Subject: Folding crop-spraying drone, 16 litres

Hello,

We hire out spraying crews for rice, orchards and hillside plots where tractors can't go. We need a battery-powered six-rotor spraying drone with folding arms, about 500 a year.

It must carry 16 litres (16 kg) of spray and put a full tank down in one flight, in under 8 minutes. Without liquid and packs it should weigh no more than 20 kg, since two people lift it all day. Full thrust must be at least twice the take-off weight. Folded, it goes into a van bay 1.25 m square and 0.7 m high. One person must fold and unfold it by hand, with no tools and nothing loose to lose in the field.

It must run on the packs we own: two 6-cell, 22 Ah packs in series (44.4 V), each 200 x 91 x 64 mm, 5.3 kg the pair, with keyed 10 mm plugs. We change them after every flight.

Crews land on rough ground. A touch-down at 1.2 m/s with a full tank must leave it fit to fly. It works in drizzle, dust and its own mist, so IP33, and the wetted parts must stand common pesticides and liquid fertiliser. A failed motor must be changeable at the field's edge without cutting or soldering wires.

We're aiming at a works cost of 3,800 euros, without packs and remote control.

The maker is an ordinary light-machinery firm with its own machining, sheet-metal and assembly shops. Its suppliers cover castings, forgings, springs, composites, extrusions, plastic and rubber moulding, tube work, wiring, circuit boards and finishing.

Please send us a proposal.

Regards,
Operations manager

---

## What a full tank asks of the rotors

I budget 14.9 kg dry. With 16 kg of liquid and 5.3 kg of packs, take-off mass is 36.2 kg, or 355 N: 59 N a rotor in hover. Twice the weight means at least 118 N each. The bought drive and a 30-inch propeller give about 150 N at 3900 rpm, while the packs hold over 39 V.

Hard landing: ½ × 36.2 kg × (1.2 m/s)² = 26 J. I estimate that legs and feet take 60 J before yielding at 19 g, so 26 J means 19 × √(26/60) = 12.5 g. I size for 14 g. This loads all four legs alike; one foot landing first on rough ground must still be worked out.

## Layout

Rotor axes lie 815 mm from the middle and from each other, which leaves 815 − 762 = 53 mm between propeller tips. The tank hangs between the legs, with the packs on its deck. Options are sized at the brief's limit of 41.3 kg take-off mass.

| Choice | Taken | Alternative, and why it loses |
|---|---|---|
| Propeller | 30 inch: 5.5 kW, 0.61 kWh a tank | 24 inch: hover power rises by 30/24, to 0.76 of the packs' 0.98 kWh |
| Packs | On the tank, over the middle | Behind the tank: 5.3 kg at 244 mm is a 13 N m trim load |
| Fold | Level, 130° | Downward: the drive drops when unlocked, and its spray stalk turns in toward the landing gear |
| Lock | Threaded sleeve nut | Side latch: latch and pivot sit at mid-height, with little lever against lift |
| Arm tube | Aluminium, 35 x 1.2 | Carbon, 35 x 31: about the same mass and nearly twice as stiff, but dearer; the cost aim decides |
| Tank | Rotational moulding | Blow moulding: a dearer tool to spread over 500 a year |

## Arms that fold and still carry 150 N

At the clamp's outer end the moment is 150 N × (815 − 119) mm = 104 N m. The tube's section modulus is 1041 mm³, so the stress is 100 MPa, against a yield of about 276. The strut collars' screw holes lie on the neutral axis.

The hinge is 491 mm out and sees 150 N × 324 mm = 49 N m. Its two halves meet face to face, and a captive nut screws over the joint. Its 42.9 mm bore sleeves both 42.8 mm heads, and a wave spring in it presses the faces shut. In hover, with the 1.1 kg drive's weight taken off, that needs (59 − 11) N × 324/21.4 = 0.73 kN. The spring gives 1.1 kN flat and an estimated 0.8 kN one ratchet tooth back. Beyond hover load, the faces part and the nut's bore carries the bending; its wear is to be tested.

A 24-tooth ratchet at the nut's mouth stops it unscrewing until a thumb presses the catch. Friction washers hold an unlocked arm at any angle. Four 16 mm struts brace the side arms to their neighbours.

## Turning axes

- **Rotors:** 2.1 N m in hover and 5.4 at 3900 rpm; the drive gives 3.3 rated and 6 peak. It is direct, on two 12 x 24 x 6 bearings.
- **Blade pivots:** each blade turns on a 10 mm bush clamped by an M5 screw. The pull at top speed is about 2.05 kN; over (29 − 10.2) × 6.5 = 122 mm² that is a mean 17 MPa. With air load and the hole's stress rise I estimate 70 MPa, to be tested.
- **Pump:** four nozzles at 0.6 L/min need 2.4 L/min; the pump gives 5.

## Legs as landing springs

The legs are 20 x 1.5 tube in 7075-T6, splayed to a 600 mm track. They are bent soft on a 120 mm radius, then aged. Two rails and the skids tie them. The rails' clamps only pinch the legs, which bend most there, so no hole weakens that section.

## Pieces, materials, processes

| Family | Material | Process, and what it asks |
|---|---|---|
| Body plates | 6061-T6 | Laser cut; flat, with press-in nuts |
| Access plate | Phenolic laminate | Routed |
| Canopy, lower shell | ASA | Injection moulded; drafted walls |
| Tube clamps | 6061-T6 | Extruded, sawn, drilled; constant section |
| Arm tubes, struts, rails, skids | 6061-T6 | Sawn; one inner tube serves all six arms |
| Hinge halves | 7075-T6 | Turned, lugs milled |
| Lock nuts | 6061-T6 | Turned, flutes and ratchet milled |
| Blades, strut ends | PA6-GF30 | Injection moulded; blades paired by weight |
| Hubs | 6061-T6 | Milled |
| Tank | HDPE | Rotationally moulded; generous radii, wide fits at its inserts |
| Tank necks | HDPE | Turned, spin-welded on |
| Tank caps | PP | Injection moulded, threads cut afterwards |
| Feet, seals, stalk mounts | EPDM | Rubber moulded |
| Body gaskets, tube bungs | Foam | Die cut |

Bought complete: drives, pump, flow sensor, nozzles, fittings, connectors and avionics.

## Leads and hoses

Hovering takes about 4.5 kW: 4.5 kW / 44.4 V = 101 A, or 110 A once the packs sag to 41 V, through plugs and terminals good for 200 A. Each drive's leads run inside its arm, with slack for the fold and a braided sleeve at the hinge. The hinge's bore is drawn out to 20 x 28 mm, so a 10.5 x 21.5 mm plug passes on edge. A drive comes off with leads and plugs whole.

Liquid runs through 8 mm hose to pump, flow sensor and front rail, then in 6 mm hose up the legs and under four arms.

## Assembly and service

The bottom plate takes clamps, power board and landing gear first, then the battery harness and lower shell. Ready-made arms are laid in and closed with the upper clamps and top plate; struts follow. The fitted-out tank is lifted between the legs. Drives, nozzles, hoses, flight controller and satellite receiver come next, then the canopy, and balanced propellers last.

To change a drive, open canopy and access plate, unplug it, pull out the slit foam bung, undo the five screws that hold the drive on its tube, and draw the leads through the straight arm. On a spray arm, also pull the hose off its nozzle and cut its tie on the stalk's mount. The propeller and any stalk mount move to the new drive.

## Check

| Target | Verdict |
|---|---|
| 16 L, 16 kg | Estimated 16.5 L under the roof; to be tested by filling |
| Under 8 min a tank, in one flight | 16 / 2.4 = 6.7 min at 3 bar, on 0.5 of the packs' 0.98 kWh, by calculation; to be tested |
| Own packs | Met: 4 mm of play between the deck's ribs, and 99 mm of height for their 64; keyed 10 mm plugs |
| 20 kg dry | 14.9 kg budgeted; the aluminium could bring it to about 17. To be weighed |
| Thrust twice the weight | 6 × 150 / 355 = 2.5 by calculation, before the packs' sag. Twice takes 3460 rpm, so 35 V at 100 KV, and 9.2 kW at the shafts: about 265 A, which costs 8 V. Full packs (50 V) cover those 43 V, half-used ones (44.4 V) hardly, once losses count. These must be worked out, and a motor of higher KV taken if they ask for it; to be tested |
| Van bay | Met: about 1.10 x 0.99 x 0.62 m, over folded blades, in 1.25 x 1.25 x 0.7 |
| Hand folding, nothing loose | Nothing loose: met, nut and catch stay on the arm. The nut takes about 5 N m by hand, which is firm work on a 50 mm grip; to be tested |
| 1.2 m/s touch-down | Not met in a sliding landing until the gear's screws are stronger; one foot landing first must still be worked out; then to be tested |
| IP33 | Not met in the arms: their 3.3 mm drain holes and unused 3.1 mm collar holes admit the 2.5 mm test rod, and must be narrowed or plugged. To be tested |
| Pesticides, fertiliser | HDPE, PP and FKM serve this. Polyurethane hose, PBT fittings, acetal nozzles and flow sensor, the fill cap's foam gasket and the pump's diaphragm may not: each must be cleared for the crews' chemicals or replaced; to be tested |
| Motor change without soldering | Met: the 10.5 x 21.5 mm plug passes the 20 x 28 mm bore |
| 3,800 euros | Not costed: quotes and shop hours must still be summed; aluminium arms, a rotationally moulded tank and the common inner tube serve it |
| 500 a year | Served by moulds for the repeated plastic parts and laser-cut plates |

Trade-offs, and what must still change:

- Sideways, the M4 screws that hold the landing gear bear only about 2.5 g. A sliding landing can damage them. The tank hangs from this gear and could fall, so larger screws, set wider apart, must be worked out for a slanting 1.2 m/s touch-down, at some cost in mass.
- In harder landings the tank's brackets bend before the legs do, at about 14 g.
- Warm, damp nylon blades should be free of flutter up to 4700 rpm, not far above the 3900 used. A thrown blade can kill: the speed controllers must be set to cap the rotors at 3900 rpm, and warm, damp blades must still prove the 4700 in a shielded run. That needs a stronger motor, since it takes 5.4 × (4700/3900)² = 7.8 N m and the drive peaks at 6.
- The main supply has no fuse, since a blown one would drop the aircraft. A short in a drive's leads could start a fire: each pair must get its own plug-in fuse on the power board, which costs one rotor and not the supply. A type must be found that fits the board, carries the drive's 63 A peaks and breaks a short of about 50 V × 110 A / 3.4 V = 1.6 kA, reckoned from the packs' sag. Landing without that rotor is still to be tested. There is no wired stop button: the pilot disarms by radio and pulls a battery plug. The flight controller must be set to stop the rotors if the radio link is lost on the ground, so that nobody reaches past them for a plug.

The model that follows lacks the stronger gear screws, the fuses and the closed arm holes. These, the open sums for thrust and one-foot landing, the wetted materials, the landing with a rotor out and the blade run hold up its release; the controller settings go in before first flight.

design.py (build123d, millimetres) builds the pieces and their assembly, and ends with product, the parts list, where each made piece names the folder of its shop programs. Its other words: bodies: what moves as one, the first standing still; joins: how the copies of a body hold; joints: a tree, each at 0 in the pose drawn; stops: copies that meet at the end of a range; cables: drawn only; order: each copy with the way it comes from, and how far; show: about six seconds of the product at work; limbs: a latch, tab or flap that bends as part of its piece; carries: the load of its use; yearly: how many are made in a year; spec: the ratings, loads, sizes and flows of such a product; drives: what moves each axis; tools: tool points with their payload; balances: it walks, flies, swims or balances. Part 1 of 4:

FILE: design.py
"""Six-rotor folding crop sprayer, 16 litres. The nose points to -y; arms count anticlockwise from the right one."""

import functools
import math

from build123d import *


# Layout. Heights on body and arms count from the arms' axes.
ARM_Z = 550
ROTOR_R = 815
ARM_ANGLES = (0, 60, 120, 180, 240, 300)
ROTOR_POSE = (0, -2, -1, 2, 4, 1)
SPRAY_ARMS = (0, 1, 2, 3)  # side and rear arms carry nozzles
CLEAR = {3: 3.4, 4: 4.5, 5: 5.5, 6: 6.6}  # ISO 273 medium clearance holes
PITCH = {3: 0.5, 4: 0.7, 5: 0.8, 6: 1}  # ISO 261 coarse threads
EDGE = 0.5  # lead-in chamfers

# Canopy. Outlines are the right half, as (x, y, corner radius).
SHELL_WALL, SHELL_DRAFT = 2.5, 3
SHELL_PLAN = [(36, -174, 30), (139, -114, 24), (139, -66, 40), (128, -36, 20), (128, 36, 20), (141, 64, 40), (141, 122, 24), (40, 180, 24)]
HOOD_STATIONS = (0, 45, 88, 120, 152)  # x of the heights in each row
FRONT_HOOD = [(-186, -12, -10, -1, -9, -28), (-160, 12, 15, 23, 14, -5), (-135, 30, 31, 34, 24, 5), (-105, 47, 46, 42, 31, 11), (-72, 61, 60, 51, 35, 13),
              (-45, 67, 66, 55, 37, 14), (-20, 66, 65, 55, 37, 14), (0, 60, 59, 52, 36, 14), (20, 53, 53, 48, 35, 13), (45, 50, 50, 46, 33, 11), (80, 50, 50, 46, 33, 11)]  # y, then heights
REAR_HOOD = [(-6, 67, 66, 59, 46, 24), (40, 69, 68, 62, 50, 28), (90, 66, 65, 59, 47, 26), (140, 55, 54, 49, 38, 18), (192, 24, 23, 20, 11, -6)]
SCOOP_PLAN = [(78, 38, 8), (90, 0, 11), (116, 3, 16), (175, 72, 12), (175, 215, 12)]  # the rear hood's front wall, with an ear at each end
SHELL_TOP, CROWN_Z = 75, 62  # clear of the rear hood; the flat that cuts a crease across the front hood
SILL, SILL_Y, SILL_FOOT, SILL_TOP, SILL_R = (170, 24), 46, 40, 59, 5  # the bar across the scoop
HOOD_BLEND, SILL_BLEND = 4, 3  # round both hoods, and along the bar
HOOD_ROOT, SILL_ROOT = 2, 1.3  # inside corners at the foot of the rear hood and round the bar: half the wall or more
ARCH_R = 24
SEAL_AT = (128, 176, 176, 128, 168, 168)  # where each arm passes the canopy's rim
SEAL_T, SEAL_IN, SEAL_SQUEEZE, SEAL_LIP_D, SEAL_LIP = 8, 7, 0.5, 41, 3
SIDE_X, HIP_X, TAIL_Y = SHELL_PLAN[1][0], SHELL_PLAN[-2][0], SHELL_PLAN[-1][1]
CANOPY_SCREWS = [(0, SIDE_X, -88), (180, SIDE_X, 88), (0, HIP_X, 92), (180, HIP_X, -92), (90, TAIL_Y, 0)]  # the wall's heading and reach, and the place along it
PILLAR_T, PILLAR_H, PILLAR_FOOT, PILLAR_SCREWS, PILLAR_TAP = 8, 27.5, (22, 9), (8, 18), 9  # from the skirt inward
TAIL_X, SKIRT_Z, TAIL_HOLE = 15, -6, 12  # status lamp and USB port, level with the canopy's screws
GASKET_T, GASKET_SET, GASKET_W = 3, 2, 6  # closed-cell foam, free and fitted thickness

# Centre frame
PLATE_T, TOP_T = 2.5, 2
PLATE_BREAK = 0.3  # both edges of the bottom plate's rim, which hands meet
DECK_Z, FLOOR_Z = 22.5, -27.5  # underside of the top plate, top of the bottom plate
BELLY_Z = FLOOR_Z - PLATE_T
RIM_Z = FLOOR_Z + GASKET_SET
TOP_PLAN = [(22, -84, 6), (34, -121, 6), (87, -90, 6), (120, -69, 6), (120, 69, 6), (87, 90, 6), (34, 121, 6)]
WINDOW_D = 100
CLINCH_HOLE, CLINCH_SHANK, CLINCH_BODY = 4.2, 0.9, (6.3, 1.5)  # M3 press-in nuts
CLAMP_AT, CLAMP_END, CLAMP_PITCH, CLAMP_GAP = (78, 115), 4, 45, 1  # the screws along an arm, and the metal beyond them
CLAMP_L = CLAMP_AT[1] - CLAMP_AT[0] + 2 * CLAMP_END
CLAMP_WEB, CLAMP_BAND, CLAMP_TAP = 7.5, 2, (12, 11)  # the two webs carry the arm's moment into the plates; thread depths above and below
STANDOFFS = [(111, 61), (-111, 61), (-111, -61), (111, -61), (0, 74), (0, -74)]
ACCESS_D, ACCESS_T, ACCESS_SCREW_R = 124, 2, 56
SLOT_X, SLOT_Y, SLOT_L, SLOT_W = 37, -6, 44, 10  # cable slots in the access plate
PAN_PLAN = [(30, -139, 26), (96, -101, 26), (96, 101, 26), (30, 139, 26)]  # lower shell
PAN_DEPTH, PAN_SLOPE, PAN_WALL, PAN_WELL = 29, 30, 2, 6.6
PAN_ROUND, WELL_ROOT = 4, 1  # outside, round the floor; inside, at the foot of the screws' wells
PAN_GASKET_OUT = 1.5  # the gasket's edge beyond the shell's rim
PAN_SCREWS = [(0, -110), (0, 110), (70, 42), (-70, 42), (-70, -42), (70, -42)]
PORT_X, PORT_Y, PORT_THREAD, PORT_HOLE = 108, 80, 12, 12.2  # M12 panel sockets, beside the packs' way in
ANTENNA_X, ANTENNA_Y, ANTENNA, ANTENNA_THREAD, ANTENNA_HOLE = 112, 112, (9, 78), 6.35, 6.5  # 1/4-36 SMA bulkhead
GROMMET_X, GROMMET_W, GROMMET_FOOT, GROMMET_PITCH, GROMMET_SLIT = (80, 97), 28, -23, 11, 1  # the battery leads' seal in the lower shell's notch

# Boards and avionics
BOARD_D, BOARD_T, BOARD_GAP, BOARD_SCREW_R, BOARD_HOLE = 124, 2, 5, 56, 3.2
BOARD_TOP = BELLY_Z - BOARD_GAP
SOCKET_R, SOCKET_PITCH, SOCKET_PIN, SOCKET_SIZE, PLUG_H = 41, 11, 5.5, (10.5, 21.5, 16), 9  # XT90
AUX_R, AUX_ANGLES, AUX_PITCH, AUX_PIN, AUX_SIZE = 43, (30, 150, 210, 330), 5, 2.4, (5.2, 10.2, 10)  # XT30, between the drives' sockets, where no pin stands over a lug
PIN_PLAY, SHROUD, PLUG_GRIP = 0.3, 0.6, 0.02
FEED_Y, FEED_HOLE, FEED_POST, FEED_FLANGE = 15, 9.3, (9, 10), (14, 4)  # soldered M6 terminals, whose flanges hold the battery leads' lugs off the board
LUG_PALM, LUG_BARREL = (13, 3), (10, 12, 30)  # 25 mm2 cable lug: width and thickness; diameter, start and end
MAIN_LEAD, MOTOR_LEAD, SIGNAL_LEAD, PORT_LEAD, COAX = 9.5, 4.5, 2, 3.2, 1.8  # 4 AWG, 12 AWG, screened leads and RG178
CONTROLLER, CONTROLLER_Y, DAMPER_D, DAMPER_H, DAMPER_PITCH = (42, 54, 14), -14, 10, 5, (28, 40)
MODULE, MODULE_R = (28, 34, 13), 104
SHIELD, SHIELD_Y, SHIELD_PITCH, SHIELD_FOOT_Y, SHIELD_GAP = (52, 86, 1.5), 103, (24, 22), 77, 6
GPS_D, GPS_H, GPS_Y = 48, 13, 120  # as far from the main current as the canopy allows
INLET, INLET_X, INLET_PITCH, INLET_PIN, INLET_PIN_PITCH = (34, 40, 20), 150, 48, 10, 18  # QS10 battery plugs under the leg plates

# Arms and their folding joints
TUBE_D, TUBE_WALL = 35, 1.2
TUBE_START, TUBE_END, RETAINER_HOLE = 70, 769, 3.1
RIVET_D, RIVET_HOLE = 3.2, 3.3
BUNG_R, BUNG, BUNG_HOLE = 66, (33.5, 10), (9, 3.5)  # foam that keeps water from running down the tube into the body, and stands proud of it for the fingers; its hole and how high that lies
BUNG_SLIT = 1  # it opens to go over the leads, and the tube squeezes it shut
DRAIN_AT = 27  # from the joint's face: the inner tube drains through the fork's sleeve, which bears the bending there
HINGE_R, FOLD = 491, 130
SLEEVE_D, SLEEVE_BORE, FORK_L, TONGUE_L, RIVET_EDGE, RIVET_PITCH = 39, 35.1, 66, 75, 5, 8
HEAD_D, HEAD_L, HEAD_BORE, BORE_FLARE, TUBE_STOP = 42.8, 12, 20, 3.5, 14
PLUG_WAY = 28  # the heads' bores are drawn out to this height, so that a drive's XT90 plug passes on edge
THREAD_D, THREAD_ROOT, THREAD_PITCH, THREAD_GROOVE, THREAD_L = 45, 43, 3, 1.6, 8  # a square thread, right-handed
THREAD_BEVEL = 1  # fork's and nut's threads are chamfered to the root at both ends
PIN_D, PIN_L, PIN_SHANK, PIN_OFFSET, PIN_RUN = 4, 18, 12, 15, 4.05  # the hinge screw, its plain shank, and the reamed holes that it runs in
LUG_R, LUG_BEVEL, FLAT_DEPTH, TONGUE_W, FORK_W = 4.6, 1.5, 13, 7, 8.05
FORK_EARS, TONGUE_LUG = (7.5, -10), (TONGUE_W / 2, -TONGUE_W / 2)  # upper and lower face; the fork's upper ear springs, and its lower one is tapped
HINGE_WASHER, HINGE_SPRING = (9, 4.2, 0.5), (9, 4.3, 1.2)  # squeezed with 1.6 kN, two washers hold the arm at any angle with 3 N m
NOTCH_X, NOTCH_DEPTH = 8, round(LUG_R * math.tan(math.radians(FOLD / 2)), 2)  # the notches' floors meet at the full fold
NUT_D, NUT_BEVEL, NUT_STEP, NUT_FLUTES, FLUTE_D, FLUTE_DEPTH, FLUTE_L, FLUTE_TURN = 50, 1.5, (45, 7), 12, 10, 0.9, 37, -3.5
NUT_MOUTH, NUT_BORE, NUT_RELIEF, NUT_FIT, NUT_LIP = (48.4, 1.5), 43.4, (45.4, 4), 42.9, (39.1, 9.5)  # the cone that rides over the catch, thread's core, relief, the bore that sleeves both heads, and the lip
RATCHET_TEETH, RATCHET_D, RATCHET_H, RATCHET_GAP = 24, 45.4, 2.5, 3  # the nut's mouth clicks over the catch on the way home, and can't turn back
RAMP_FOOT, RAMP_ANGLE = 24.3, 42  # where a tooth's ramp leaves its gap, and its slope
FLANK_PLAY = 0.03  # between the flanks that the spring loads
SPRING_BORE, SPRING_T, SPRING_CLING = 39.9, 3, 0.04  # a wave spring that clings in the nut. It is flat at 1.1 kN, or 5 N m on the nut; one tooth back it still presses 0.8 kN, and hovering needs 0.7 to keep the faces shut
NUT_REACH = HEAD_L + THREAD_L + RATCHET_H  # from the joint's face to the nut's mouth
NUT_R = HINGE_R - NUT_REACH
NUT_LIP_AT = NUT_REACH + HEAD_L + SPRING_T
NUT_L = NUT_LIP_AT + NUT_LIP[1]
NUT_TRAVEL = 42
CATCH_T, CATCH_W, CATCH_TIP, CATCH_ROOT, CATCH_L, CATCH_ANGLE, CATCH_BEND_R, CATCH_PRESS = 0.6, 8, (2.4, 2.5), 19, 26, 8, 4, 5  # a leaf that stands in the nut's ratchet until a thumb presses it down

# Struts between the arms
COLLAR_AT = (246, 246, 246, 246, 208, 208)
COLLAR_D, COLLAR_T, COLLAR_W, COLLAR_TOP, COLLAR_FOOT, COLLAR_PITCH, COLLAR_SLIT = 40, 12, 56, 6, -22, 45, -12.5
COLLAR_TAP = (23, 14)  # from the foot: across the slit, and under the locating screw on the solid side
SLIT, CORNER_R, SLIDE_PLAY = 3, 2, 0.1  # collars and leg clamps slide along their tubes to their places
STRUT_D, STRUT_WALL = 16, 1
EYE_D, EYE_T, END_D, END_NOSE, END_FLOOR, END_L = 14, 4, 20, 10, 17, 40
EYE_SLEEVE = (8, 5.3, EYE_T)  # the screw bears on this, and not on the nylon

# Drive unit: 81 x 18 outrunner on its speed controller, with a socket for 35 mm tube
MOTOR_D, MOTOR_FOOT, MOTOR_COVER, MOTOR_WALL = 88, -24, 3, 2.5
BELL_FOOT, BELL_SHOULDER, BELL_TOP, BELL_LID_D, BELL_BEVEL = 1, 31, 38, 84, (72, 1.5)
NECK_D, NECK_END, NECK_EAR, NECK_SCREWS, NECK_PITCH = 41, -78, (26, 56, 12), (-72, -62), 47
NECK_WINDOW, NECK_WINDOWS, NECK_BLEND = (7, 22), (-70, -52), 25  # two windows show the tube; a ledge sweeps from the ears into the base
NECK_RETAINER = -61  # a screw whose tip enters the tube sets the rotor's axis upright
STATOR_D, STATOR_H, STATOR_Z, STATOR_SLOTS, STATOR_HUB_D, MAGNETS = 81, 18, 6, 36, 30, 42
SHAFT_D, BEARING_D, BEARING_RACE, BEARING_W, BEARING_Z = 12, 24, 15.8, 6, (0, 21)  # 6901
HUB_SCREWS, PILOT_D = (18, 27), 10

# Propeller, 30 x 12 inch with 5% camber: 59 N at 2450 rpm and 2.1 N m, 150 N at 3900 rpm and 5.4 N m.
# Its sections, 8 to 9% thick, keep flutter above 4700 rpm in warm, damp nylon.
PROP_D, PIVOT_R = 762, 34
HUB_L, HUB_W, HUB_H, HUB_FLANGE, HUB_BLOCK = 90, 20, 9, (28, 36, 4), (38, 9.8)
HUB_WINDOW, HUB_SCALLOP = 28, (6, 3)  # between the posts that stop the blades; the radius and depth of the waist between two screws
ROOT_D, ROOT_T, ROOT_HOLE, HUB_PLATE_T, HUB_RIB = 29, 6.5, 10.2, 3, (14, 0.8)
BUSH = (10, 5.3, 10)  # outside, bore and length: each blade turns on it, and the pivot screw clamps it solid
BLADE_SPRING, BLADE_SHIM, BLADE_WASHER = (19, 10.5, 1.5), (19, 10.2, 0.5), (20, 10.5, 1.5)  # outside, bore and height, from the hub up
BLADE_Z = BELL_TOP + HUB_H + BLADE_SPRING[2] + BLADE_SHIM[2] + ROOT_T / 2
BLADE_LAND, BLADE_HEEL = 0.7, 0.3 - ROOT_D / 2  # the edges' thickness; a flat for the gate
BLADE = [(0, 13, -13, 2.6, 2.6, 0, 0), (14, 13.7, -14, 2.9, 2.9, 0, 0), (30, 14, -19, 3.3, 1.7, 8, 0), (52, 18, -33, 4.4, 0.5, 17, 0.5), (82, 21, -40, 5.3, -0.4, 18.5, 1.5),
         (120, 21, -39, 5.5, -0.7, 16, 2.5), (170, 20, -35, 5.3, -0.7, 13.5, 4), (230, 17, -29, 4.5, -0.5, 11.5, 6), (285, 13, -22, 3.3, -0.4, 10, 8), (325, 10, -16, 2.1, -0.3, 9, 9.5),
         (PROP_D / 2 - PIVOT_R, 6, -10, 1.2, -0.1, 8.5, 10)]  # from the pivot: leading and trailing edge, back above and belly below the chord, pitch angle, rise
BLADE_SWING = 95

# Landing gear. Heights count from the floor.
LEG_D, LEG_WALL, SKID_WALL = 20, 1.5, 1.2
LEG_BEND_R = 120
LEG_X, LEG_Y, KNEE_Z = 150, 50, 430
LEG_LEAN, LEG_RAKE = 20, 60  # outward from upright; against the skid
FOOT_D, FOOT_LEG, FOOT_SKID, FOOT_STOP, FOOT_GRIP, FOOT_EDGE = 35, 76, 120, 24, 0.6, 3
LEG_PLATE_T, LEG_PLATE_X, LEG_PLATE_L = 5, (102, 168), 140
SOCKET_D, SOCKET_L, SOCKET_BORE, SOCKET_DEPTH, SOCKET_SCREWS, SOCKET_VENT = 27, 42, 20.1, 30, 14, 5
SOCKET_BOLT, SOCKET_BOLT_HOLE, SOCKET_THREAD = 28, 4.2, 5
LEG_CLAMP_D, LEG_CLAMP_T, EAR_BOLT, EAR_END = 24, 12, 15, 21
RAIL_Z = {-1: 190, 1: 232}  # front and rear, on the legs' axes
BRACKET_Z, BRACKET_T, BRACKET_BEND_R, BRACKET_X, BRACKET_FLANGE, BRACKET_EYE_R = 340, 6, 7, (127, 153), 18, 9
CLAMP_WASHER = (10, 5.3, 1)  # ISO 7089 M5
RIGHT_HAND, LEFT_HAND = -1, 1

# Tank. Its form is a faceted core, grown all round by TANK_ROUND.
TANK_WALL, TANK_ROUND, TANK_BLEND = 3, 12, 5
TANK_ROWS = [(227, 60, -122, 120, 14), (240, 128, -84, 152, 30), (264, 136, -150, 182, 31), (364, 138, -153, 186, 32), (380, 134, -147, 146, 30)]  # z, half width, front, back, corner cut
FILLER_ROWS = [(238, 42, -140, -100, 16), (322, 45, -268, -100, 22), (364, 46, -269, -100, 22), (380, 45, -268, -100, 22)]  # its roof is level with the deck, so that the air leaves by the neck
TANK_PARTING = TANK_ROWS[-2][0]
DECK_TOP, KEEL_Z, FILLER_TOP = TANK_ROWS[-1][0] + TANK_ROUND, TANK_ROWS[0][0] - TANK_ROUND, FILLER_ROWS[-1][0] + TANK_ROUND
LEDGE_Z, RECESS_X, RECESS_Y = 352, 121, (54, 116)  # the four recesses for the brackets
LUG_X, LUG_TOP = 157, 374
PACK_BAY, STOP_W, STOP_H, STOP_X, STOP_Y = (186, 204), 18, 8, 32, 50  # four angled ribs stand round two packs of 91 x 200
FILL_Y, FILL_D, FILL_H, FILL_MOUTH, FILL_RECESS = -222, 104, 21, 88, (94, 5)
CAP_D, CAP_H, CAP_T, CAP_LOBES, CAP_SCALLOP, CAP_DISH, VENT_D = 112, 20, 3, 12, (30, 1.7), (20, 80, 0.6), 6  # the vent takes a breather valve
DRAIN_Y, DRAIN_D, DRAIN_H, DRAIN_MOUTH, DRAIN_RECESS = -104, 42, 18, 26, (33, 2.4)
NECK_SEAT, NECK_SPIGOT, SPIGOT_PLAY, NECK_LEAD_IN = 4, (4, 3), 0.2, 1.5  # threaded necks are spin-welded on low seats; the spigot's size over the bore, and its length
FILL_THREAD, DRAIN_THREAD = (6, 1.5, -11), (4, 1.5, -10)  # square threads: lead, depth, and where the neck's groove passes +x under the mouth
CAP_PLAY, GROOVE_OVER, RIDGE_UNDER = 0.5, 0.2, 0.3  # on the diameters; groove and ridge against half a lead
CAP_STOCK, CAP_RELIEF = 0.4, 6  # left in the caps' moulded bores; the width of their threads' reliefs
DRAIN_CAP_D, DRAIN_CAP_H, DRAIN_BOSS, DRAIN_SCALLOP = 48.5, 18, (20, 6), (12, 1)
ELBOW = (21, 15.5)  # reach and height of the outlet elbow's port
PORT_D, PORT_PITCH, PORT_CORE = 13.16, 1.337, 11.8  # G1/4
RING_T, RING_SET, RING_SEAT = 2, 1.6, 1.2  # the outlet's gasket, free and fitted, and the snug seat that keeps it in its cap
FILL_GASKET, DRAIN_GASKET = (105, 92), (38, 27)  # outside and bore; the fill gasket is sponge, sprung into the relief behind its cap's thread
INSERT_D, INSERT_L, POCKET_EXTRA = {3: 4, 6: 8}, {3: 6, 6: 12}, 2  # brass inserts in blind pockets
TANK_SCREW_X = 140
LOOP_X, LOOP_PITCH, LOOP_BAR_D, LOOP_H = 124, 42, 4, 8  # strap loops
LOOP_SLOT = 5.4  # their holes are slots, since the moulded tank's inserts stray by 1.1 in their pitch
STRAP_W, STRAP_T = 20, 1.5
RADAR_X, RADAR_Y, RADAR_Z = 33, -252, 301  # two spare inserts under the filler
PUMP_Y, PUMP_SCREWS, PUMP_DROP, PUMP_HEAD_Y, PUMP_PORT, PUMP_PORT_DROP = 66, (62, 50), 26, -56, 46, 42
PUMP_BASE_T, PUMP_HOLE = 3, 5  # wide holes under large washers take up the 1.5 by which the tank's inserts stray across the diagonal

# Spray lines
STALK_D, STALK_WALL, STALK_BEND_R, STALK_TOP, STALK_Z, STALK_L = 14, 1, 35, -74, -153, 88
MOUNT_D, MOUNT_END, MOUNT_FLANGE, MOUNT_PITCH = 20, -110, (42, 3.6), 30
MOUNT_SPACER, MOUNT_WASHER = (6, 3.2, 3), (9, 3.2, 0.8)  # the screws tighten on spacers, not on the rubber
NOZZLE_X, NOZZLE_INLET, NOZZLE_L, TIP_D, TIP_H, KNOB_RIBS = 70, (-32, -32), 80, 25, 22, 10
HOSE_D, MAIN_D = 6, 8
HOSE_PLAY, HOSE_DEPTH = 0.2, 14  # in push-in ports
TIE_W, TIE_T = 3.6, 1.2
TIE_AT, HOSE_Z = (420, 571, 728), -24
TEE_D, TEE_ARM, TEE_X, TEE_LEG_Z = 13, 20, 118, 292
COLLET_D, COLLET_L, COLLET_H = 10, 6, 2.5
LEG_TIE_Z, MOUNT_TIE_Z, RAIL_TIES, LEAD_TIE_X = 385, -104, (-95, -140), 74
SENSOR_RISE, SENSOR_PORT, SENSOR_CLAMP_X = 27, 32, -25
PINCH_WALL, PINCH_EAR, PINCH_SLIT = 3, 9, 1  # the nozzles' slit collars
SADDLE, SADDLE_PITCH, SADDLE_SEAT, SADDLE_BACK = (10, 11, 30), 23, 7, 10  # camera and flow sensor come off the rail by two-piece clamps: a half's size, the screws' pitch, and the ears' depths

UP = (Align.CENTER, Align.CENTER, Align.MIN)
DOWN = (Align.CENTER, Align.CENTER, Align.MAX)
ALONG_X, ALONG_Y = (0, 90, 0), (-90, 0, 0)


def sin(a):
    return math.sin(math.radians(a))


def cos(a):
    return math.cos(math.radians(a))


def tan(a):
    return math.tan(math.radians(a))


def polar(r, angle, across=0):
    return r * cos(angle) - across * sin(angle), r * sin(angle) + across * cos(angle)


def corners(pitch, x=0, y=0):
    return [(x + i * pitch[0] / 2, y + j * pitch[1] / 2) for i, j in ((1, 1), (-1, 1), (-1, -1), (1, -1))]


def rounded(points, plane=Plane.XY):
    """A face through (x, y) or (x, y, corner radius)."""
    with BuildSketch(plane) as face:
        Polygon(*[p[:2] for p in points], align=None)
        for x, y, r in [p for p in points if len(p) > 2 and p[2]]:
            fillet(face.vertices().sort_by_distance((x, y, 0))[0], r)
    return face.sketch


def both_sides(half):
    return half + [(-x, y, r) for x, y, r in half[::-1]]


def inset(points, by):
    """The anticlockwise outline moved inward; its corner radii follow."""
    moved = []
    for before, (x, y, r), after in zip(points[-1:] + points, points, points[1:] + points[:1]):
        u, v = Vector(x - before[0], y - before[1]).normalized(), Vector(after[0] - x, after[1] - y).normalized()
        shift = Vector(-u.Y - v.Y, u.X + v.X) * (by / (1 + u.dot(v)))
        moved.append((x + shift.X, y + shift.Y, r - by * math.copysign(1, u.cross(v).Z)))
    return moved


def drafted(points, foot, top, draft, wall=0):
    """A prism on a rounded outline, whose sides lean in by draft from foot to top."""
    with BuildPart() as prism:
        loft([rounded(inset(points, wall / cos(draft) + abs(z - foot) * tan(draft)), Plane.XY.offset(z)) for z in (foot, top)], ruled=True)
    return prism.part


def turned(profile):
    """A solid of revolution about z, from (diameter, z) or (diameter, z, corner radius)."""
    with BuildPart() as solid:
        revolve(rounded([(p[0] / 2, *p[1:]) for p in profile], Plane.XZ), Axis.Z)
    return solid.part


def creases(part, hollow, angle=25):
    """The edges at which two faces meet at more than that angle, in an inside corner if hollow, else in an outside one."""
    seen, found = {}, ShapeList()
    for face in part.faces():
        for edge in face.edges():
            normal = face.normal_at(edge @ 0.5)
            other = seen.setdefault(edge, normal)
            if normal.get_angle(other) > angle and (normal.cross(other).dot(edge % 0.5) < 0) == hollow:
                found.append(edge)
    return found


# Canopy and its pillars

def hood(rows, wall):
    """All that lies under a hood's surface, or under its inside if wall is given."""
    sections = []
    for k, (y, *heights) in enumerate(rows):
        fore, aft = rows[max(k - 1, 0)], rows[min(k + 1, len(rows) - 1)]
        half = []
        for i, x in enumerate(HOOD_STATIONS):
            a, b = max(i - 1, 0), min(i + 1, len(heights) - 1)
            across, along = (heights[b] - heights[a]) / (HOOD_STATIONS[b] - HOOD_STATIONS[a]), (aft[i + 1] - fore[i + 1]) / (aft[0] - fore[0])
            half.append((x, y, heights[i] - wall * math.hypot(1, across, along)))
        line = [(-x, y, z) for x, y, z in half[:0:-1]] + half
        crown = Edge.make_spline([Vector(p) for p in line], parameters=[p[0] for p in line])
        base = [line[-1], (line[-1][0], y, 2 * FLOOR_Z), (line[0][0], y, 2 * FLOOR_Z), line[0]]
        sections.append(Wire([crown, *(Edge.make_line(p, q) for p, q in zip(base, base[1:]))]))
    return Solid.make_loft(sections)


@functools.cache
def canopy_form(wall=0):
    """The canopy as a solid; with wall, the room inside it."""
    skirt = drafted(inset(both_sides(SHELL_PLAN), -wall * tan(SHELL_DRAFT)), RIM_Z - wall, SHELL_TOP, SHELL_DRAFT, wall)
    scoop = drafted(both_sides(SCOOP_PLAN), BELLY_Z, SHELL_TOP, SHELL_DRAFT, wall)
    with BuildPart() as front:
        add(hood(FRONT_HOOD, wall))
        split(bisect_by=Plane.XY.offset(CROWN_Z - wall), keep=Keep.BOTTOM)
    with BuildPart() as sill:
        add(drafted([(x, y, SILL_R) for x, y in corners(SILL, y=SILL_Y)], SILL_FOOT, SILL_TOP - wall, SHELL_DRAFT, wall))
        fillet(sill.faces().sort_by(Axis.Z)[-1].edges(), SILL_BLEND - wall)
    with BuildPart() as form:
        add(hood(REAR_HOOD, wall))
        add(scoop, mode=Mode.INTERSECT)
        add(front.part)
        add(skirt, mode=Mode.INTERSECT)
        fillet(creases(form.part, hollow=True), HOOD_ROOT + wall)
        fillet(creases(form.part, hollow=False).filter_by(lambda edge: edge.center().Z > RIM_Z + EDGE), HOOD_BLEND - wall)
        add(sill.part)
        fillet(creases(form.part, hollow=True), SILL_ROOT + wall)
    return form.part


def arch(grow=0, foot=2 * FLOOR_Z):
    """The opening round an arm, open below so that the canopy lifts off."""
    r = ARCH_R + grow
    side, base = (r * cos(SHELL_DRAFT), r * sin(SHELL_DRAFT)), r / cos(SHELL_DRAFT) - foot * tan(SHELL_DRAFT)
    with BuildSketch() as opening:
        with BuildLine():
            ThreePointArc(side, (0, r), (-side[0], side[1]))
            Polyline((-side[0], side[1]), (-base, foot), (base, foot), side)
        make_face()
    return opening.sketch


@functools.cache
def canopy_arches():
    with BuildPart() as arches:
        for angle, r in zip(ARM_ANGLES, SEAL_AT):
            extrude(Rot(0, 0, angle) * (Plane.YZ.offset(r - 2 * SEAL_IN) * arch()), amount=3 * SEAL_IN, dir=(*polar(1, angle), 0))
    return arches.part


def on_skirt(heading, reach, along):
    """On a straight wall of the canopy's skirt, z pointing out of it."""
    x = reach - (SKIRT_Z - RIM_Z) * tan(SHELL_DRAFT)
    return Rot(0, 0, heading) * Location(Plane((x, along, SKIRT_Z), (0, 1, 0), (cos(SHELL_DRAFT), 0, sin(SHELL_DRAFT))))


SKIRT_HOLES = {TAIL_HOLE: [on_skirt(90, TAIL_Y, side * TAIL_X) for side in (-1, 1)], CLEAR[3]: [on_skirt(*place) for place in CANOPY_SCREWS]}


def canopy_moulding():
    with BuildPart() as canopy:
        add(canopy_form())
        add(canopy_form(SHELL_WALL), mode=Mode.SUBTRACT)
        add(canopy_arches(), mode=Mode.SUBTRACT)
    return canopy.part


def make_canopy():
    with BuildPart() as canopy:
        add(canopy_moulding())
        for d, places in SKIRT_HOLES.items():
            with Locations(*places):
                Cylinder(d / 2, 3 * SHELL_WALL, mode=Mode.SUBTRACT)
    return canopy.part


def pillar_face(y):
    """The skirt's inside at a height over the bottom plate, from where it is at the rim."""
    return (GASKET_SET - y) * tan(SHELL_DRAFT)


def pillar_outline():
    """A post whose face leans with the skirt, and whose foot stands clear of the gasket."""
    length, foot = PILLAR_FOOT
    toe = SHELL_WALL - GASKET_W - EDGE
    return rounded([(-length, 0), (toe, 0), (toe, GASKET_T), (pillar_face(GASKET_T), GASKET_T), (pillar_face(PILLAR_H), PILLAR_H, 2), (-foot, PILLAR_H, 1), (-foot - 4, foot, 3), (-length, foot, 1)])


PILLAR_HOLE_H = SKIRT_Z - FLOOR_Z - SHELL_WALL * sin(SHELL_DRAFT)
PILLAR_HOLE = Plane((pillar_face(PILLAR_HOLE_H), PILLAR_HOLE_H, PILLAR_T / 2), z_dir=(-cos(SHELL_DRAFT), -sin(SHELL_DRAFT), 0))


def make_pillar():
    with BuildPart() as pillar:
        extrude(pillar_outline(), amount=PILLAR_T)
        with Locations(PILLAR_HOLE):
            Cylinder(3 / 2, PILLAR_FOOT[0], align=UP, mode=Mode.SUBTRACT)
        with Locations(*[Location((-x, 0, PILLAR_T / 2), ALONG_Y) for x in PILLAR_SCREWS]):
            Cylinder(3 / 2, PILLAR_TAP, align=UP, mode=Mode.SUBTRACT)
            Cylinder((3 - PITCH[3]) / 2, PILLAR_TAP + 3, align=UP, mode=Mode.SUBTRACT)
    return pillar.part


# Tank

def faceted(rows):
    """A solid through eight-cornered levels."""
    with BuildPart() as solid:
        ConvexPolyhedron([(side * x, y, z) for z, w, front, back, c in rows for x, y in ((w - c, front), (w, front + c), (w, back - c), (w - c, back)) for side in (1, -1)])
    return solid.part


def tank_inserts():
    """Each blind insert: its thread, and its place with z pointing out of the tank."""
    under = Rot(180, 0, 0)
    return ([(6, Pos(x, y, LEDGE_Z) * under) for x, y in corners((2 * TANK_SCREW_X, 2 * TANK_SCREW_Y))]
            + [(3, Pos(x, y, KEEL_Z) * under) for x, y in corners(PUMP_SCREWS, y=PUMP_Y)]
            + [(3, Pos(x, y, DECK_TOP)) for x, y in corners((2 * LOOP_X, LOOP_PITCH))]
            + [(3, Pos(side * RADAR_X, RADAR_Y, RADAR_Z) * under) for side in (1, -1)])


def pack_stop(wall):
    """The rib at the deck's right rear corner."""
    x, y, w, r = PACK_BAY[0] / 2, PACK_BAY[1] / 2, STOP_W, STOP_W / 2 - 1
    outline = [(x, STOP_Y, r), (x + w, STOP_Y, r), (x + w, y + w, w), (STOP_X, y + w, r), (STOP_X, y, r), (x, y, 2)]
    with BuildPart() as stop:
        add(drafted(outline, DECK_TOP - 2 * TANK_WALL, DECK_TOP + STOP_H - wall, 2, wall))
        fillet(stop.faces().sort_by(Axis.Z)[-1].edges(), TANK_BLEND + 1 - wall)
    return stop.part


@functools.cache
def tank_form(wall=0):
    """The closed tank as a solid; with wall, the room inside it."""
    middle, span = sum(RECESS_Y) / 2, RECESS_Y[1] - RECESS_Y[0]
    with BuildPart() as lug:
        for end in (LUG_TOP - wall, LEDGE_Z + wall):
            add(drafted([(x, y, TANK_ROUND) for x, y in corners((2 * LUG_X, span + 2 * TANK_BLEND + 2))], TANK_PARTING, end, 2, wall))
        fillet(lug.faces().filter_by(Axis.Z).edges(), TANK_BLEND - wall)
    with BuildPart() as recess:
        add(drafted([(x, y, TANK_BLEND + 3) for x, y in corners((2 * span, span), RECESS_X + span)], KEEL_Z - 10, TANK_PARTING - 4, 1, -wall))
        fillet(recess.faces().sort_by(Axis.Z)[-1].edges(), 2 + wall)
    with BuildPart() as form:
        for rows in (TANK_ROWS, FILLER_ROWS):
            add(faceted(rows).solid().offset_3d(None, TANK_ROUND - wall))
        fillet(form.edges(Select.NEW), TANK_BLEND + wall)
        for y, d, root, end in ((FILL_Y, FILL_D, FILLER_TOP - TANK_ROUND, FILLER_TOP + NECK_SEAT - wall), (DRAIN_Y, DRAIN_D, KEEL_Z + TANK_ROUND, KEEL_Z - NECK_SEAT + wall)):
            with Locations((0, y, (root + end) / 2)):
                Cylinder(d / 2 - wall, abs(end - root))
            fillet(form.edges(Select.NEW), EDGE + wall)
        with Locations(*[Pos(0, y) * Rot(0, 0, turn) for y in (middle, -middle) for turn in (0, 180)]):
            add(recess.part, mode=Mode.SUBTRACT)
        fillet(form.edges(Select.NEW), TANK_BLEND - wall)
        with Locations((0, middle), (0, -middle)):
            add(lug.part)
        fillet(form.edges(Select.NEW), 2 + wall)
        stop = pack_stop(wall)
        with Locations(Rot(0, 0, 0), Rot(0, 0, 180)):
            add([stop, stop.mirror(Plane.YZ)])
        fillet(form.edges(Select.NEW), 1 + wall)
        for size, place in tank_inserts():
            r, depth = INSERT_D[size] / 2, INSERT_L[size] + POCKET_EXTRA
            with Locations(place):
                add(turned([(0, -depth - wall), (2 * (r + wall), -depth - wall, wall), (2 * (r + wall), 2 * r + wall), (0, 2 * r + wall)]), mode=Mode.SUBTRACT)
    return form.part


def make_tank():
    with BuildPart() as tank:
        add(tank_form())
        add(tank_form(TANK_WALL), mode=Mode.SUBTRACT)
        for y, d, z in ((FILL_Y, FILL_MOUTH, FILLER_TOP + NECK_SEAT), (DRAIN_Y, DRAIN_MOUTH, KEEL_Z - NECK_SEAT)):
            with Locations((0, y, z)):
                Cylinder((d + NECK_SPIGOT[0]) / 2, 3 * TANK_WALL, mode=Mode.SUBTRACT)
    return tank.part


def coil(inner, outer, lead, width, start):
    """One turn of a square thread's groove, right-handed; its middle passes +x at z = start."""
    with BuildPart() as helix:
        with BuildLine():
            Helix(lead, lead, (inner + outer) / 4, center=(0, 0, start))
        with BuildSketch(Plane.XZ):
            with Locations(((inner + outer) / 4, start)):
                Rectangle((outer - inner) / 2, width)
        sweep(is_frenet=True)
    return helix.part


def thread_groove(inner, outer, lead, width, start, turns):
    """A square thread's groove, one solid a turn."""
    turn = coil(inner, outer, lead, width, start)
    return [Pos(0, 0, k * lead) * turn for k in range(turns)]


def make_neck(d, bore, length, recess, screw):
    """A threaded ring with a recess for a strainer's rim; its mouth is z = 0. The thread is chamfered to its root at both ends, so that it leaves no feather."""
    lead, depth, start = screw
    spigot, end = bore + NECK_SPIGOT[0] - SPIGOT_PLAY, -length - NECK_SPIGOT[1]
    with BuildPart() as neck:
        add(turned([(bore, -recess[1]), (recess[0], -recess[1]), (recess[0], 0), (d - 2 * NECK_LEAD_IN, 0), (d, -NECK_LEAD_IN), (d, NECK_LEAD_IN - length), (d - 2 * NECK_LEAD_IN, -length), (spigot, -length), (spigot, end), (bore, end)]))
        for groove in thread_groove(d - 2 * depth, d + 1, lead, lead / 2 + GROOVE_OVER, start - 2 * lead, 6):
            add(groove, mode=Mode.SUBTRACT)
    return neck.part


FILL_NECK = (FILL_D, FILL_MOUTH, FILL_H - NECK_SEAT, FILL_RECESS, FILL_THREAD)
DRAIN_NECK = (DRAIN_D, DRAIN_MOUTH, DRAIN_H - NECK_SEAT, DRAIN_RECESS, DRAIN_THREAD)


def make_filler_neck():
    return make_neck(*FILL_NECK)


def make_outlet_neck():
    return make_neck(*DRAIN_NECK)


# Propeller

CHORD_SHARES = ((0, 0), (0.04, 0.42), (0.14, 0.8), (0.33, 1), (0.6, 0.82), (0.82, 0.45), (1, 0))  # along the chord, and of the full height


def blade_curve(x, lead, trail, pitch, rise, hand, edge, height):
    """A line over the chord: edge above it at both ends, and height at the most."""
    spots = [(lead + (trail - lead) * along, edge + (height - edge) * high) for along, high in CHORD_SHARES]
    return Edge.make_spline([Vector(x, hand * y, rise + y * tan(pitch) + z) for y, z in spots], parameters=[along ** 0.8 for along, high in CHORD_SHARES])


def blade_section(x, lead, trail, back, belly, pitch, rise, hand):
    """A cambered aerofoil with a narrow land at each edge."""
    upper, lower = [blade_curve(x, lead, trail, pitch, rise, hand, sign * BLADE_LAND / 2, sign * height) for sign, height in ((1, back), (-1, belly))]
    return Wire([upper, Edge.make_line(upper @ 1, lower @ 1), lower, Edge.make_line(lower @ 0, upper @ 0)])


def make_blade(hand=1):
    """hand 1 turns anticlockwise from above, -1 clockwise."""
    waist = ROOT_D - ROOT_T * tan(2)
    with BuildPart() as blade:
        add(Solid.make_loft([blade_section(*row, hand) for row in BLADE]))
        add(turned([(0, -ROOT_T / 2), (waist, -ROOT_T / 2), (ROOT_D, 0), (waist, ROOT_T / 2), (0, ROOT_T / 2)]))
        Cylinder(ROOT_HOLE / 2, ROOT_T, mode=Mode.SUBTRACT)
        split(bisect_by=Plane.YZ.offset(BLADE_HEEL))
    return blade.part


def make_anticlockwise_blade():
    return make_blade(1)


def make_clockwise_blade():
    return make_blade(-1)


HUB_WAISTS = [(0, side * (HUB_FLANGE[1] / 2 + HUB_SCALLOP[0] - HUB_SCALLOP[1])) for side in (1, -1)]


def hub_bar():
    with BuildPart() as bar:
        with BuildSketch():
            SlotOverall(HUB_L, HUB_W)
        extrude(amount=HUB_H)
        extrude(hub_flange(), amount=HUB_FLANGE[2])
    return bar.part


def make_hub():
    with BuildPart() as hub:
        add(hub_bar())
        with Locations((0, 0, HUB_H)):
            Box(HUB_BLOCK[0], HUB_W, HUB_BLOCK[1], align=UP)
            Box(HUB_WINDOW, HUB_W, HUB_BLOCK[1], align=UP, mode=Mode.SUBTRACT)
        with Locations(*HUB_WAISTS):
            Cylinder(HUB_SCALLOP[0], HUB_FLANGE[2], align=UP, mode=Mode.SUBTRACT)
        Cylinder(PILOT_D / 2, HUB_H, align=UP, mode=Mode.SUBTRACT)
        with Locations((PIVOT_R, 0), (-PIVOT_R, 0)):
            Cylinder(5 / 2, HUB_H, align=UP, mode=Mode.SUBTRACT)
        with Locations(*corners(HUB_SCREWS)):
            Cylinder(CLEAR[3] / 2, HUB_FLANGE[2], align=UP, mode=Mode.SUBTRACT)
    return hub.part


def hub_flange():
    x, y, root = HUB_FLANGE[0] / 2, HUB_FLANGE[1] / 2, HUB_W / 2
    far = x + 2 * root
    return rounded([(s * u, s * v, r) for s in (1, -1) for u, v, r in ((far, root, 0), (x, root, 3), (x, y, 4), (-x, y, 4), (-x, root, 3), (-far, root, 0))])


def hub_plate_blank():
    with BuildPart() as plate:
        with BuildSketch():
            SlotOverall(HUB_L, HUB_W)
            with Locations((PIVOT_R, 0), (-PIVOT_R, 0)):
                Circle(CLEAR[5] / 2, mode=Mode.SUBTRACT)
        extrude(amount=HUB_PLATE_T)
    return plate.part


def hub_rib():
    with BuildSketch() as rib:
        SlotOverall(HUB_L - HUB_W + HUB_RIB[0], HUB_RIB[0])
    return rib.sketch


def make_hub_plate():
    with BuildPart() as plate:
        add(hub_plate_blank())
        with BuildSketch(Plane.XY.offset(HUB_PLATE_T)):
            SlotOverall(HUB_L, HUB_W)
            add(hub_rib(), mode=Mode.SUBTRACT)
        extrude(amount=-HUB_RIB[1], mode=Mode.SUBTRACT)
    return plate.part


# Lower shell, seals and caps

def pan_form(wall=0):
    """The shell's rim lies a gasket under the plate, which is z = 0."""
    with BuildPart() as form:
        add(drafted(inset(both_sides(PAN_PLAN), -wall * tan(PAN_SLOPE)), wall - GASKET_SET, wall - PAN_DEPTH, PAN_SLOPE, wall))
        fillet(form.faces().sort_by(Axis.Z)[0].edges(), PAN_ROUND - wall)
    return form.part


def lead_notch(grow=0, top=0):
    """The opening for the battery leads, open above so that the shell comes off them."""
    half, foot = GROMMET_W / 2 + grow, GROMMET_FOOT - grow
    wide = half + (top - foot) * tan(SHELL_DRAFT)
    return rounded([(half, foot, 5 + grow), (wide, top), (-wide, top), (-half, foot, 5 + grow)])


def lead_notches(grow=0):
    with BuildPart() as notches:
        for turn in (0, 180):
            extrude(Rot(0, 0, turn) * (Plane.YZ.offset(GROMMET_X[0] - 1) * lead_notch(grow)), amount=60, dir=(*polar(1, turn), 0))
    return notches.part


def make_lower_shell():
    rise = PAN_DEPTH - PAN_WALL
    with BuildPart() as pan:
        add(pan_form())
        add(pan_form(PAN_WALL), mode=Mode.SUBTRACT)
        add(lead_notches(), mode=Mode.SUBTRACT)
        with Locations(*[(x, y, 0) for x, y in PAN_SCREWS]):
            Cone(PAN_WELL / 2 + PAN_WALL + rise * tan(1), PAN_WELL / 2 + PAN_WALL, rise, align=DOWN)
            fillet(pan.edges(Select.LAST).group_by(Axis.Z)[0], WELL_ROOT)
            Cylinder(CLEAR[3] / 2, PAN_WALL, align=DOWN, mode=Mode.SUBTRACT)
            with Locations((0, 0, -PAN_WALL)):
                Cone(PAN_WELL / 2 + rise * tan(1), PAN_WELL / 2, rise, align=DOWN, mode=Mode.SUBTRACT)
        fillet([edge for mouth in pan.faces().sort_by(Axis.Z)[0].inner_wires() for edge in mouth.edges()], WELL_ROOT + PAN_WALL / 2)
    return pan.part


LEAD_Z = -LEG_PLATE_T - INLET[2] / 2  # the battery leads, under the bottom plate


def make_grommet():
    """It fills the lower shell's notch; the two leads are pushed in through its slits."""
    with BuildPart() as grommet:
        with BuildSketch():
            add(lead_notch(SEAL_SQUEEZE, -GASKET_SET))
            with Locations(*[(side * GROMMET_PITCH / 2, LEAD_Z) for side in (1, -1)]):
                Circle(MAIN_LEAD / 2, mode=Mode.SUBTRACT)
                Rectangle(GROMMET_SLIT, -LEAD_Z, align=(Align.CENTER, Align.MIN), mode=Mode.SUBTRACT)
        extrude(amount=GROMMET_X[1] - GROMMET_X[0])
    return grommet.part


CANOPY_GASKET, PAN_GASKET = both_sides(SHELL_PLAN), inset(both_sides(PAN_PLAN), -PAN_GASKET_OUT)


def make_gasket(outline):
    with BuildPart() as gasket:
        extrude(rounded(outline), amount=GASKET_T)
        extrude(rounded(inset(outline, GASKET_W)), amount=GASKET_T, mode=Mode.SUBTRACT)
    return gasket.part


def make_tube_bung():
    with BuildPart() as bung:
        Cylinder(BUNG[0] / 2, BUNG[1], align=UP)
        with Locations((0, BUNG_HOLE[1])):
            Cylinder(BUNG_HOLE[0] / 2, BUNG[1], align=UP, mode=Mode.SUBTRACT)
            Box(BUNG_SLIT, BUNG[0], BUNG[1], align=(Align.CENTER, Align.MIN, Align.MIN), mode=Mode.SUBTRACT)
    return bung.part


def make_arm_seal():
    with BuildPart() as seal:
        extrude(arch(SEAL_SQUEEZE, RIM_Z), amount=SEAL_T)
        with Locations((0, 0, SEAL_T)):
            Cone(SEAL_LIP_D / 2 + 1, SEAL_LIP_D / 2, SEAL_LIP, align=UP)
        Cylinder(TUBE_D / 2 - SEAL_SQUEEZE, SEAL_T + SEAL_LIP, align=UP, mode=Mode.SUBTRACT)
    return seal.part


def cap_blank(d, height, lobes, scallop):
    """A cap's outside, with finger scallops; the roof's underside will be z = 0, and the skirt lies below."""
    with BuildPart() as cap:
        add(turned([(0, CAP_T), (d - 2 * height * tan(1), CAP_T, 2), (d, CAP_T - height), (0, CAP_T - height)]))
        with Locations((0, 0, CAP_T - height)), PolarLocations((d + scallop[0]) / 2 - scallop[1], lobes, 180 / lobes):
            Cone(scallop[0] / 2, scallop[0] / 2 + height * tan(1), height, align=UP, mode=Mode.SUBTRACT)
    return cap.part


def cap_core(d, screw, height):
    """A cap's inside as moulded, with draft and with stock for its thread."""
    crest, mouth = d - 2 * screw[1] + CAP_PLAY, CAP_T - height
    return turned([(0, 0), (crest - CAP_STOCK + 2 * mouth * tan(1), 0), (crest - CAP_STOCK, mouth), (0, mouth)])


def cap_bore(d, screw, height):
    """A cap's mouth and its thread's crest, as bored."""
    bore, crest, mouth = d + CAP_PLAY, d - 2 * screw[1] + CAP_PLAY, CAP_T - height
    return [(bore, mouth), (bore, mouth + EDGE), (crest, mouth + EDGE + screw[1]), (crest, -CAP_RELIEF / 2)]


def cap_groove(screw, gasket):
    """The width of a cap's groove, and where it passes +x. The squeezed gasket lifts the ridge against the upper flank of the neck's groove."""
    lead, depth, start = screw
    return lead / 2 + RIDGE_UNDER, start + (GROOVE_OVER + RIDGE_UNDER) / 2 - FLANK_PLAY - gasket - 1.5 * lead


def threaded_cap(moulding, d, screw, height, gasket, seat):
    """The thread is cut in the cold moulding, so that no shrinkage comes into its fit; it runs out through a chamfer into a relief under the gasket's seat"""
    profile = cap_bore(d, screw, height)
    with BuildPart() as cap:
        add(moulding)
        add(turned([(0, profile[0][1]), *profile, (0, profile[-1][1])]), mode=Mode.SUBTRACT)
        with Locations((0, 0, -seat)):
            add(turned([(0, 0), (d + CAP_PLAY, 0), (d + CAP_PLAY, -CAP_RELIEF), (profile[-1][0], -CAP_RELIEF - screw[1]), (0, -CAP_RELIEF - screw[1])]), mode=Mode.SUBTRACT)
        for groove in thread_groove(profile[-1][0] - 1, d + CAP_PLAY - 0.1, screw[0], *cap_groove(screw, gasket), 3):
            add(groove, mode=Mode.SUBTRACT)
    return cap.part


def fill_moulding():
    inner, outer, dish = CAP_DISH
    with BuildPart() as cap:
        add(cap_blank(CAP_D, CAP_H, CAP_LOBES, CAP_SCALLOP))
        add(turned([(inner, CAP_T), (inner + 4 * dish, CAP_T - dish), (outer - 4 * dish, CAP_T - dish), (outer, CAP_T)]), mode=Mode.SUBTRACT)
        add(cap_core(FILL_D, FILL_THREAD, CAP_H), mode=Mode.SUBTRACT)
    return cap.part


FILL_CAP, DRAIN_CAP = (FILL_D, FILL_THREAD, CAP_H, GASKET_SET, EDGE), (DRAIN_D, DRAIN_THREAD, DRAIN_CAP_H, RING_SET, RING_SEAT)


def make_fill_cap():
    with BuildPart() as cap:
        add(threaded_cap(fill_moulding(), *FILL_CAP))
        Cylinder(VENT_D / 2, CAP_T, align=UP, mode=Mode.SUBTRACT)
    return cap.part

def outlet_moulding():
    with BuildPart() as cap:
        add(cap_blank(DRAIN_CAP_D, DRAIN_CAP_H, CAP_LOBES, DRAIN_SCALLOP))
        Cylinder(DRAIN_GASKET[0] / 2, RING_SEAT, align=DOWN, mode=Mode.SUBTRACT)
        with Locations((0, 0, -RING_SEAT)):
            add(cap_core(DRAIN_D, DRAIN_THREAD, DRAIN_CAP_H), mode=Mode.SUBTRACT)
        with Locations((0, 0, CAP_T)):
            Cone(DRAIN_BOSS[0] / 2 + DRAIN_BOSS[1] * tan(2), DRAIN_BOSS[0] / 2, DRAIN_BOSS[1], align=UP)
        Cone(PORT_CORE / 2 - 0.1, PORT_CORE / 2 - 0.3, DRAIN_BOSS[1], align=UP, mode=Mode.SUBTRACT)  # the port's core stops a wall short, and the gate lies in that web
    return cap.part


def make_outlet_cap():
    with BuildPart() as cap:
        add(threaded_cap(outlet_moulding(), *DRAIN_CAP))
        Cylinder(PORT_D / 2, CAP_T + DRAIN_BOSS[1], align=UP, mode=Mode.SUBTRACT)
    return cap.part


def make_ring(outside, bore, height):
    with BuildPart() as ring:
        Cylinder(outside / 2, height, align=UP)
        Cylinder(bore / 2, height, align=UP, mode=Mode.SUBTRACT)
    return ring.part


# Centre frame

def clamp_screws(radii=CLAMP_AT):
    return [polar(r, angle, side * CLAMP_PITCH / 2) for angle in ARM_ANGLES for r in radii for side in (1, -1)]


BOARD_SCREWS = [polar(BOARD_SCREW_R, angle + 30) for angle in ARM_ANGLES]
ACCESS_SCREWS = [polar(ACCESS_SCREW_R, angle) for angle in ARM_ANGLES]
RETAINERS = [polar(CLAMP_AT[0], angle) for angle in ARM_ANGLES]
PORT_SPOTS = [(PORT_X, PORT_Y), (-PORT_X, PORT_Y)]
ANTENNA_SPOTS = [(ANTENNA_X, ANTENNA_Y), (-ANTENNA_X, ANTENNA_Y)]
PILLAR_FEET = [polar(reach - SHELL_WALL - x, heading, along) for heading, reach, along in CANOPY_SCREWS for x in PILLAR_SCREWS]
SHIELD_SCREWS = corners(SHIELD_PITCH, y=SHIELD_FOOT_Y)
BOTTOM_HOLES = {CLEAR[4]: clamp_screws() + STANDOFFS, CLEAR[3]: PILLAR_FEET, CLINCH_HOLE: BOARD_SCREWS + PAN_SCREWS, PORT_HOLE: PORT_SPOTS, ANTENNA_HOLE: ANTENNA_SPOTS, WINDOW_D: [(0, 0)]}
TOP_HOLES = {CLEAR[4]: clamp_screws() + STANDOFFS, CLEAR[3]: RETAINERS, CLINCH_HOLE: ACCESS_SCREWS + SHIELD_SCREWS, WINDOW_D: [(0, 0)]}


def pierced(outline, holes, thickness):
    """A flat plate with round holes, given as {diameter: places}."""
    with BuildPart() as plate:
        with BuildSketch():
            add(outline)
            for d, places in holes.items():
                with Locations(*places):
                    Circle(d / 2, mode=Mode.SUBTRACT)
        extrude(amount=thickness)
    return plate.part


def make_bottom_plate():
    with BuildPart() as plate:
        add(pierced(rounded(both_sides(SHELL_PLAN)), BOTTOM_HOLES, PLATE_T))
        chamfer([edge for face in plate.faces().filter_by(Axis.Z) for edge in face.outer_wire().edges()], PLATE_BREAK)
    return plate.part


def make_top_plate():
    return pierced(rounded(both_sides(TOP_PLAN)), TOP_HOLES, TOP_T)


def make_access_plate():
    with BuildSketch() as outline:
        Circle(ACCESS_D / 2)
        with Locations((SLOT_X, SLOT_Y), (-SLOT_X, SLOT_Y)):
            SlotOverall(SLOT_L, SLOT_W, rotation=90, mode=Mode.SUBTRACT)
    return pierced(outline.sketch, {CLEAR[3]: ACCESS_SCREWS}, ACCESS_T)


def make_shield():
    return pierced(rounded([(x, y, 4) for x, y in corners(SHIELD)]), {CLEAR[3]: corners(SHIELD_PITCH, y=SHIELD_FOOT_Y - SHIELD_Y)}, SHIELD[2])


def clamp_outline(height, crown=0):
    """Half a tube clamp, a band between two webs: the tube's axis is the origin, and the plate lies at y = height."""
    band, web = TUBE_D / 2 + CLAMP_BAND, (CLAMP_PITCH - CLAMP_WEB) / 2
    with BuildSketch() as outline:
        Circle(band)
        with Locations((CLAMP_PITCH / 2, 0), (-CLAMP_PITCH / 2, 0)):
            Rectangle(CLAMP_WEB, height, align=(Align.CENTER, Align.MIN))
        fillet(outline.vertices().filter_by(lambda v: abs(abs(v.X) - web) < 0.01 and 1 < v.Y < band), 1.5)
        if crown:
            Rectangle(crown, height, align=(Align.CENTER, Align.MIN))
        Circle(TUBE_D / 2, mode=Mode.SUBTRACT)
        with Locations((0, CLAMP_GAP / 2)):
            Rectangle(2 * CLAMP_PITCH, TUBE_D, align=(Align.CENTER, Align.MAX), mode=Mode.SUBTRACT)
    return outline.sketch


CLAMP_HOLES = [(side * CLAMP_PITCH / 2, z) for side in (1, -1) for z in (CLAMP_END, CLAMP_L - CLAMP_END)]


def make_upper_clamp():
    with BuildPart() as clamp:
        extrude(clamp_outline(DECK_Z, CLAMP_WEB), amount=CLAMP_L)
        with Locations(*[Location((x, 0, z), ALONG_Y) for x, z in CLAMP_HOLES]):
            Cylinder(CLEAR[4] / 2, DECK_Z, align=UP, mode=Mode.SUBTRACT)
        with Locations(Location((0, 0, CLAMP_END), ALONG_Y)):
            Cylinder(3 / 2, DECK_Z, align=UP, mode=Mode.SUBTRACT)
    return clamp.part


def make_lower_clamp():
    height = -FLOOR_Z
    with BuildPart() as clamp:
        extrude(clamp_outline(height), amount=CLAMP_L)
        with Locations(*[Location((x, 0, z), ALONG_Y) for x, z in CLAMP_HOLES]):
            Cylinder((4 - PITCH[4]) / 2, height, align=UP, mode=Mode.SUBTRACT)
            Cylinder(4 / 2, CLAMP_GAP / 2 + CLAMP_TAP[0], align=UP, mode=Mode.SUBTRACT)
            with Locations((0, 0, height)):
                Cylinder(4 / 2, CLAMP_TAP[1], align=DOWN, mode=Mode.SUBTRACT)
    return clamp.part


FEEDS = [(0, FEED_Y), (0, -FEED_Y)]
SOCKET_PINS = [polar(SOCKET_R, angle, side * SOCKET_PITCH / 2) for angle in ARM_ANGLES for side in (1, -1)]
AUX_PINS = [polar(AUX_R, angle, side * AUX_PITCH / 2) for angle in AUX_ANGLES for side in (1, -1)]


def make_power_board():
    with BuildSketch() as outline:
        Circle(BOARD_D / 2)
    return pierced(outline.sketch, {BOARD_HOLE: BOARD_SCREWS, SOCKET_PIN + PIN_PLAY: SOCKET_PINS, AUX_PIN + PIN_PLAY: AUX_PINS, FEED_HOLE: FEEDS}, BOARD_T)


# Arms

INNER_TUBE_L = HINGE_R - TUBE_STOP - TUBE_START
OUTER_TUBE_L = TUBE_END - HINGE_R - TUBE_STOP
FORK_RIVET, TONGUE_RIVET = FORK_L - RIVET_EDGE, TONGUE_L - RIVET_EDGE  # from the joint's face
CATCH_RIVETS = (FORK_RIVET, FORK_RIVET - RIVET_PITCH)
FORK_RIVETS = [(0, FORK_RIVET), *[(180, at) for at in CATCH_RIVETS]]  # the angle round the arm from the pin's side, and the place along it
TONGUE_RIVETS = [(0, TONGUE_RIVET), (180, TONGUE_RIVET)]
FORK_HOLES = FORK_RIVETS + [(270, DRAIN_AT)]
INNER_TUBE_HOLES = ([(RIVET_HOLE, angle, HINGE_R - at - TUBE_START) for angle, at in FORK_HOLES] + [(RETAINER_HOLE, 90, CLAMP_AT[0] - TUBE_START)]
                    + [(RETAINER_HOLE, angle, r - TUBE_START) for r in sorted(set(COLLAR_AT)) for angle in (0, 180)])  # the collars' holes lie on the neutral axis; one tube serves all six arms
OUTER_TUBE_HOLES = [(RIVET_HOLE, angle, at - TUBE_STOP) for angle, at in TONGUE_RIVETS] + [(RETAINER_HOLE, 90, ROTOR_R + NECK_RETAINER - HINGE_R - TUBE_STOP)]


def radial(angle, z):
    """On the z axis, with z turned outward at that angle."""
    return Pos(0, 0, z) * Rot(0, 0, angle) * Rot(*ALONG_X)


def make_tube(d, wall, length, holes=()):
    """A tube along z. Each hole, as (diameter, angle, z), goes through one wall."""
    with BuildPart() as tube:
        add(make_ring(d, d - 2 * wall, length))
        for size, angle, z in holes:
            with Locations(radial(angle, z)):
                Cylinder(size / 2, d, align=UP, mode=Mode.SUBTRACT)
    return tube.part


def make_inner_tube():
    return make_tube(TUBE_D, TUBE_WALL, INNER_TUBE_L, INNER_TUBE_HOLES)


def make_outer_tube():
    return make_tube(TUBE_D, TUBE_WALL, OUTER_TUBE_L, OUTER_TUBE_HOLES)


FORK_GROOVE_Z = -HEAD_L - THREAD_L - 1.5 * THREAD_PITCH
NUT_GROOVE_Z = FORK_GROOVE_Z + NUT_REACH + THREAD_GROOVE - FLANK_PLAY


def hinge_profile(threaded, length):
    """The turned outside of a hinge half, from the lugs' tips to the sleeve's mouth; the joint's face is z = 0."""
    root = -HEAD_L - THREAD_L
    neck = [(HEAD_D, -HEAD_L), (THREAD_D, -HEAD_L - THREAD_BEVEL), (THREAD_D, root + THREAD_BEVEL), (HEAD_D, root), (SLEEVE_D, root)] if threaded else [(HEAD_D, EDGE - HEAD_L), (HEAD_D - 2 * EDGE, -HEAD_L), (SLEEVE_D, -HEAD_L)]
    return [(HEAD_D - 2 * LUG_BEVEL, LUG_R), (HEAD_D, LUG_R - LUG_BEVEL), *neck, (SLEEVE_D, EDGE - length), (SLEEVE_D - 2 * EDGE, -length)]


def hinge_bore(length):
    """The tube's seat, and the leads' way, which flares toward it."""
    return [(SLEEVE_BORE + 2 * 0.3, -length), (SLEEVE_BORE, 0.3 - length), (SLEEVE_BORE, -TUBE_STOP), (HEAD_BORE + 2 * BORE_FLARE, -TUBE_STOP), (HEAD_BORE, BORE_FLARE - TUBE_STOP), (HEAD_BORE, LUG_R)]
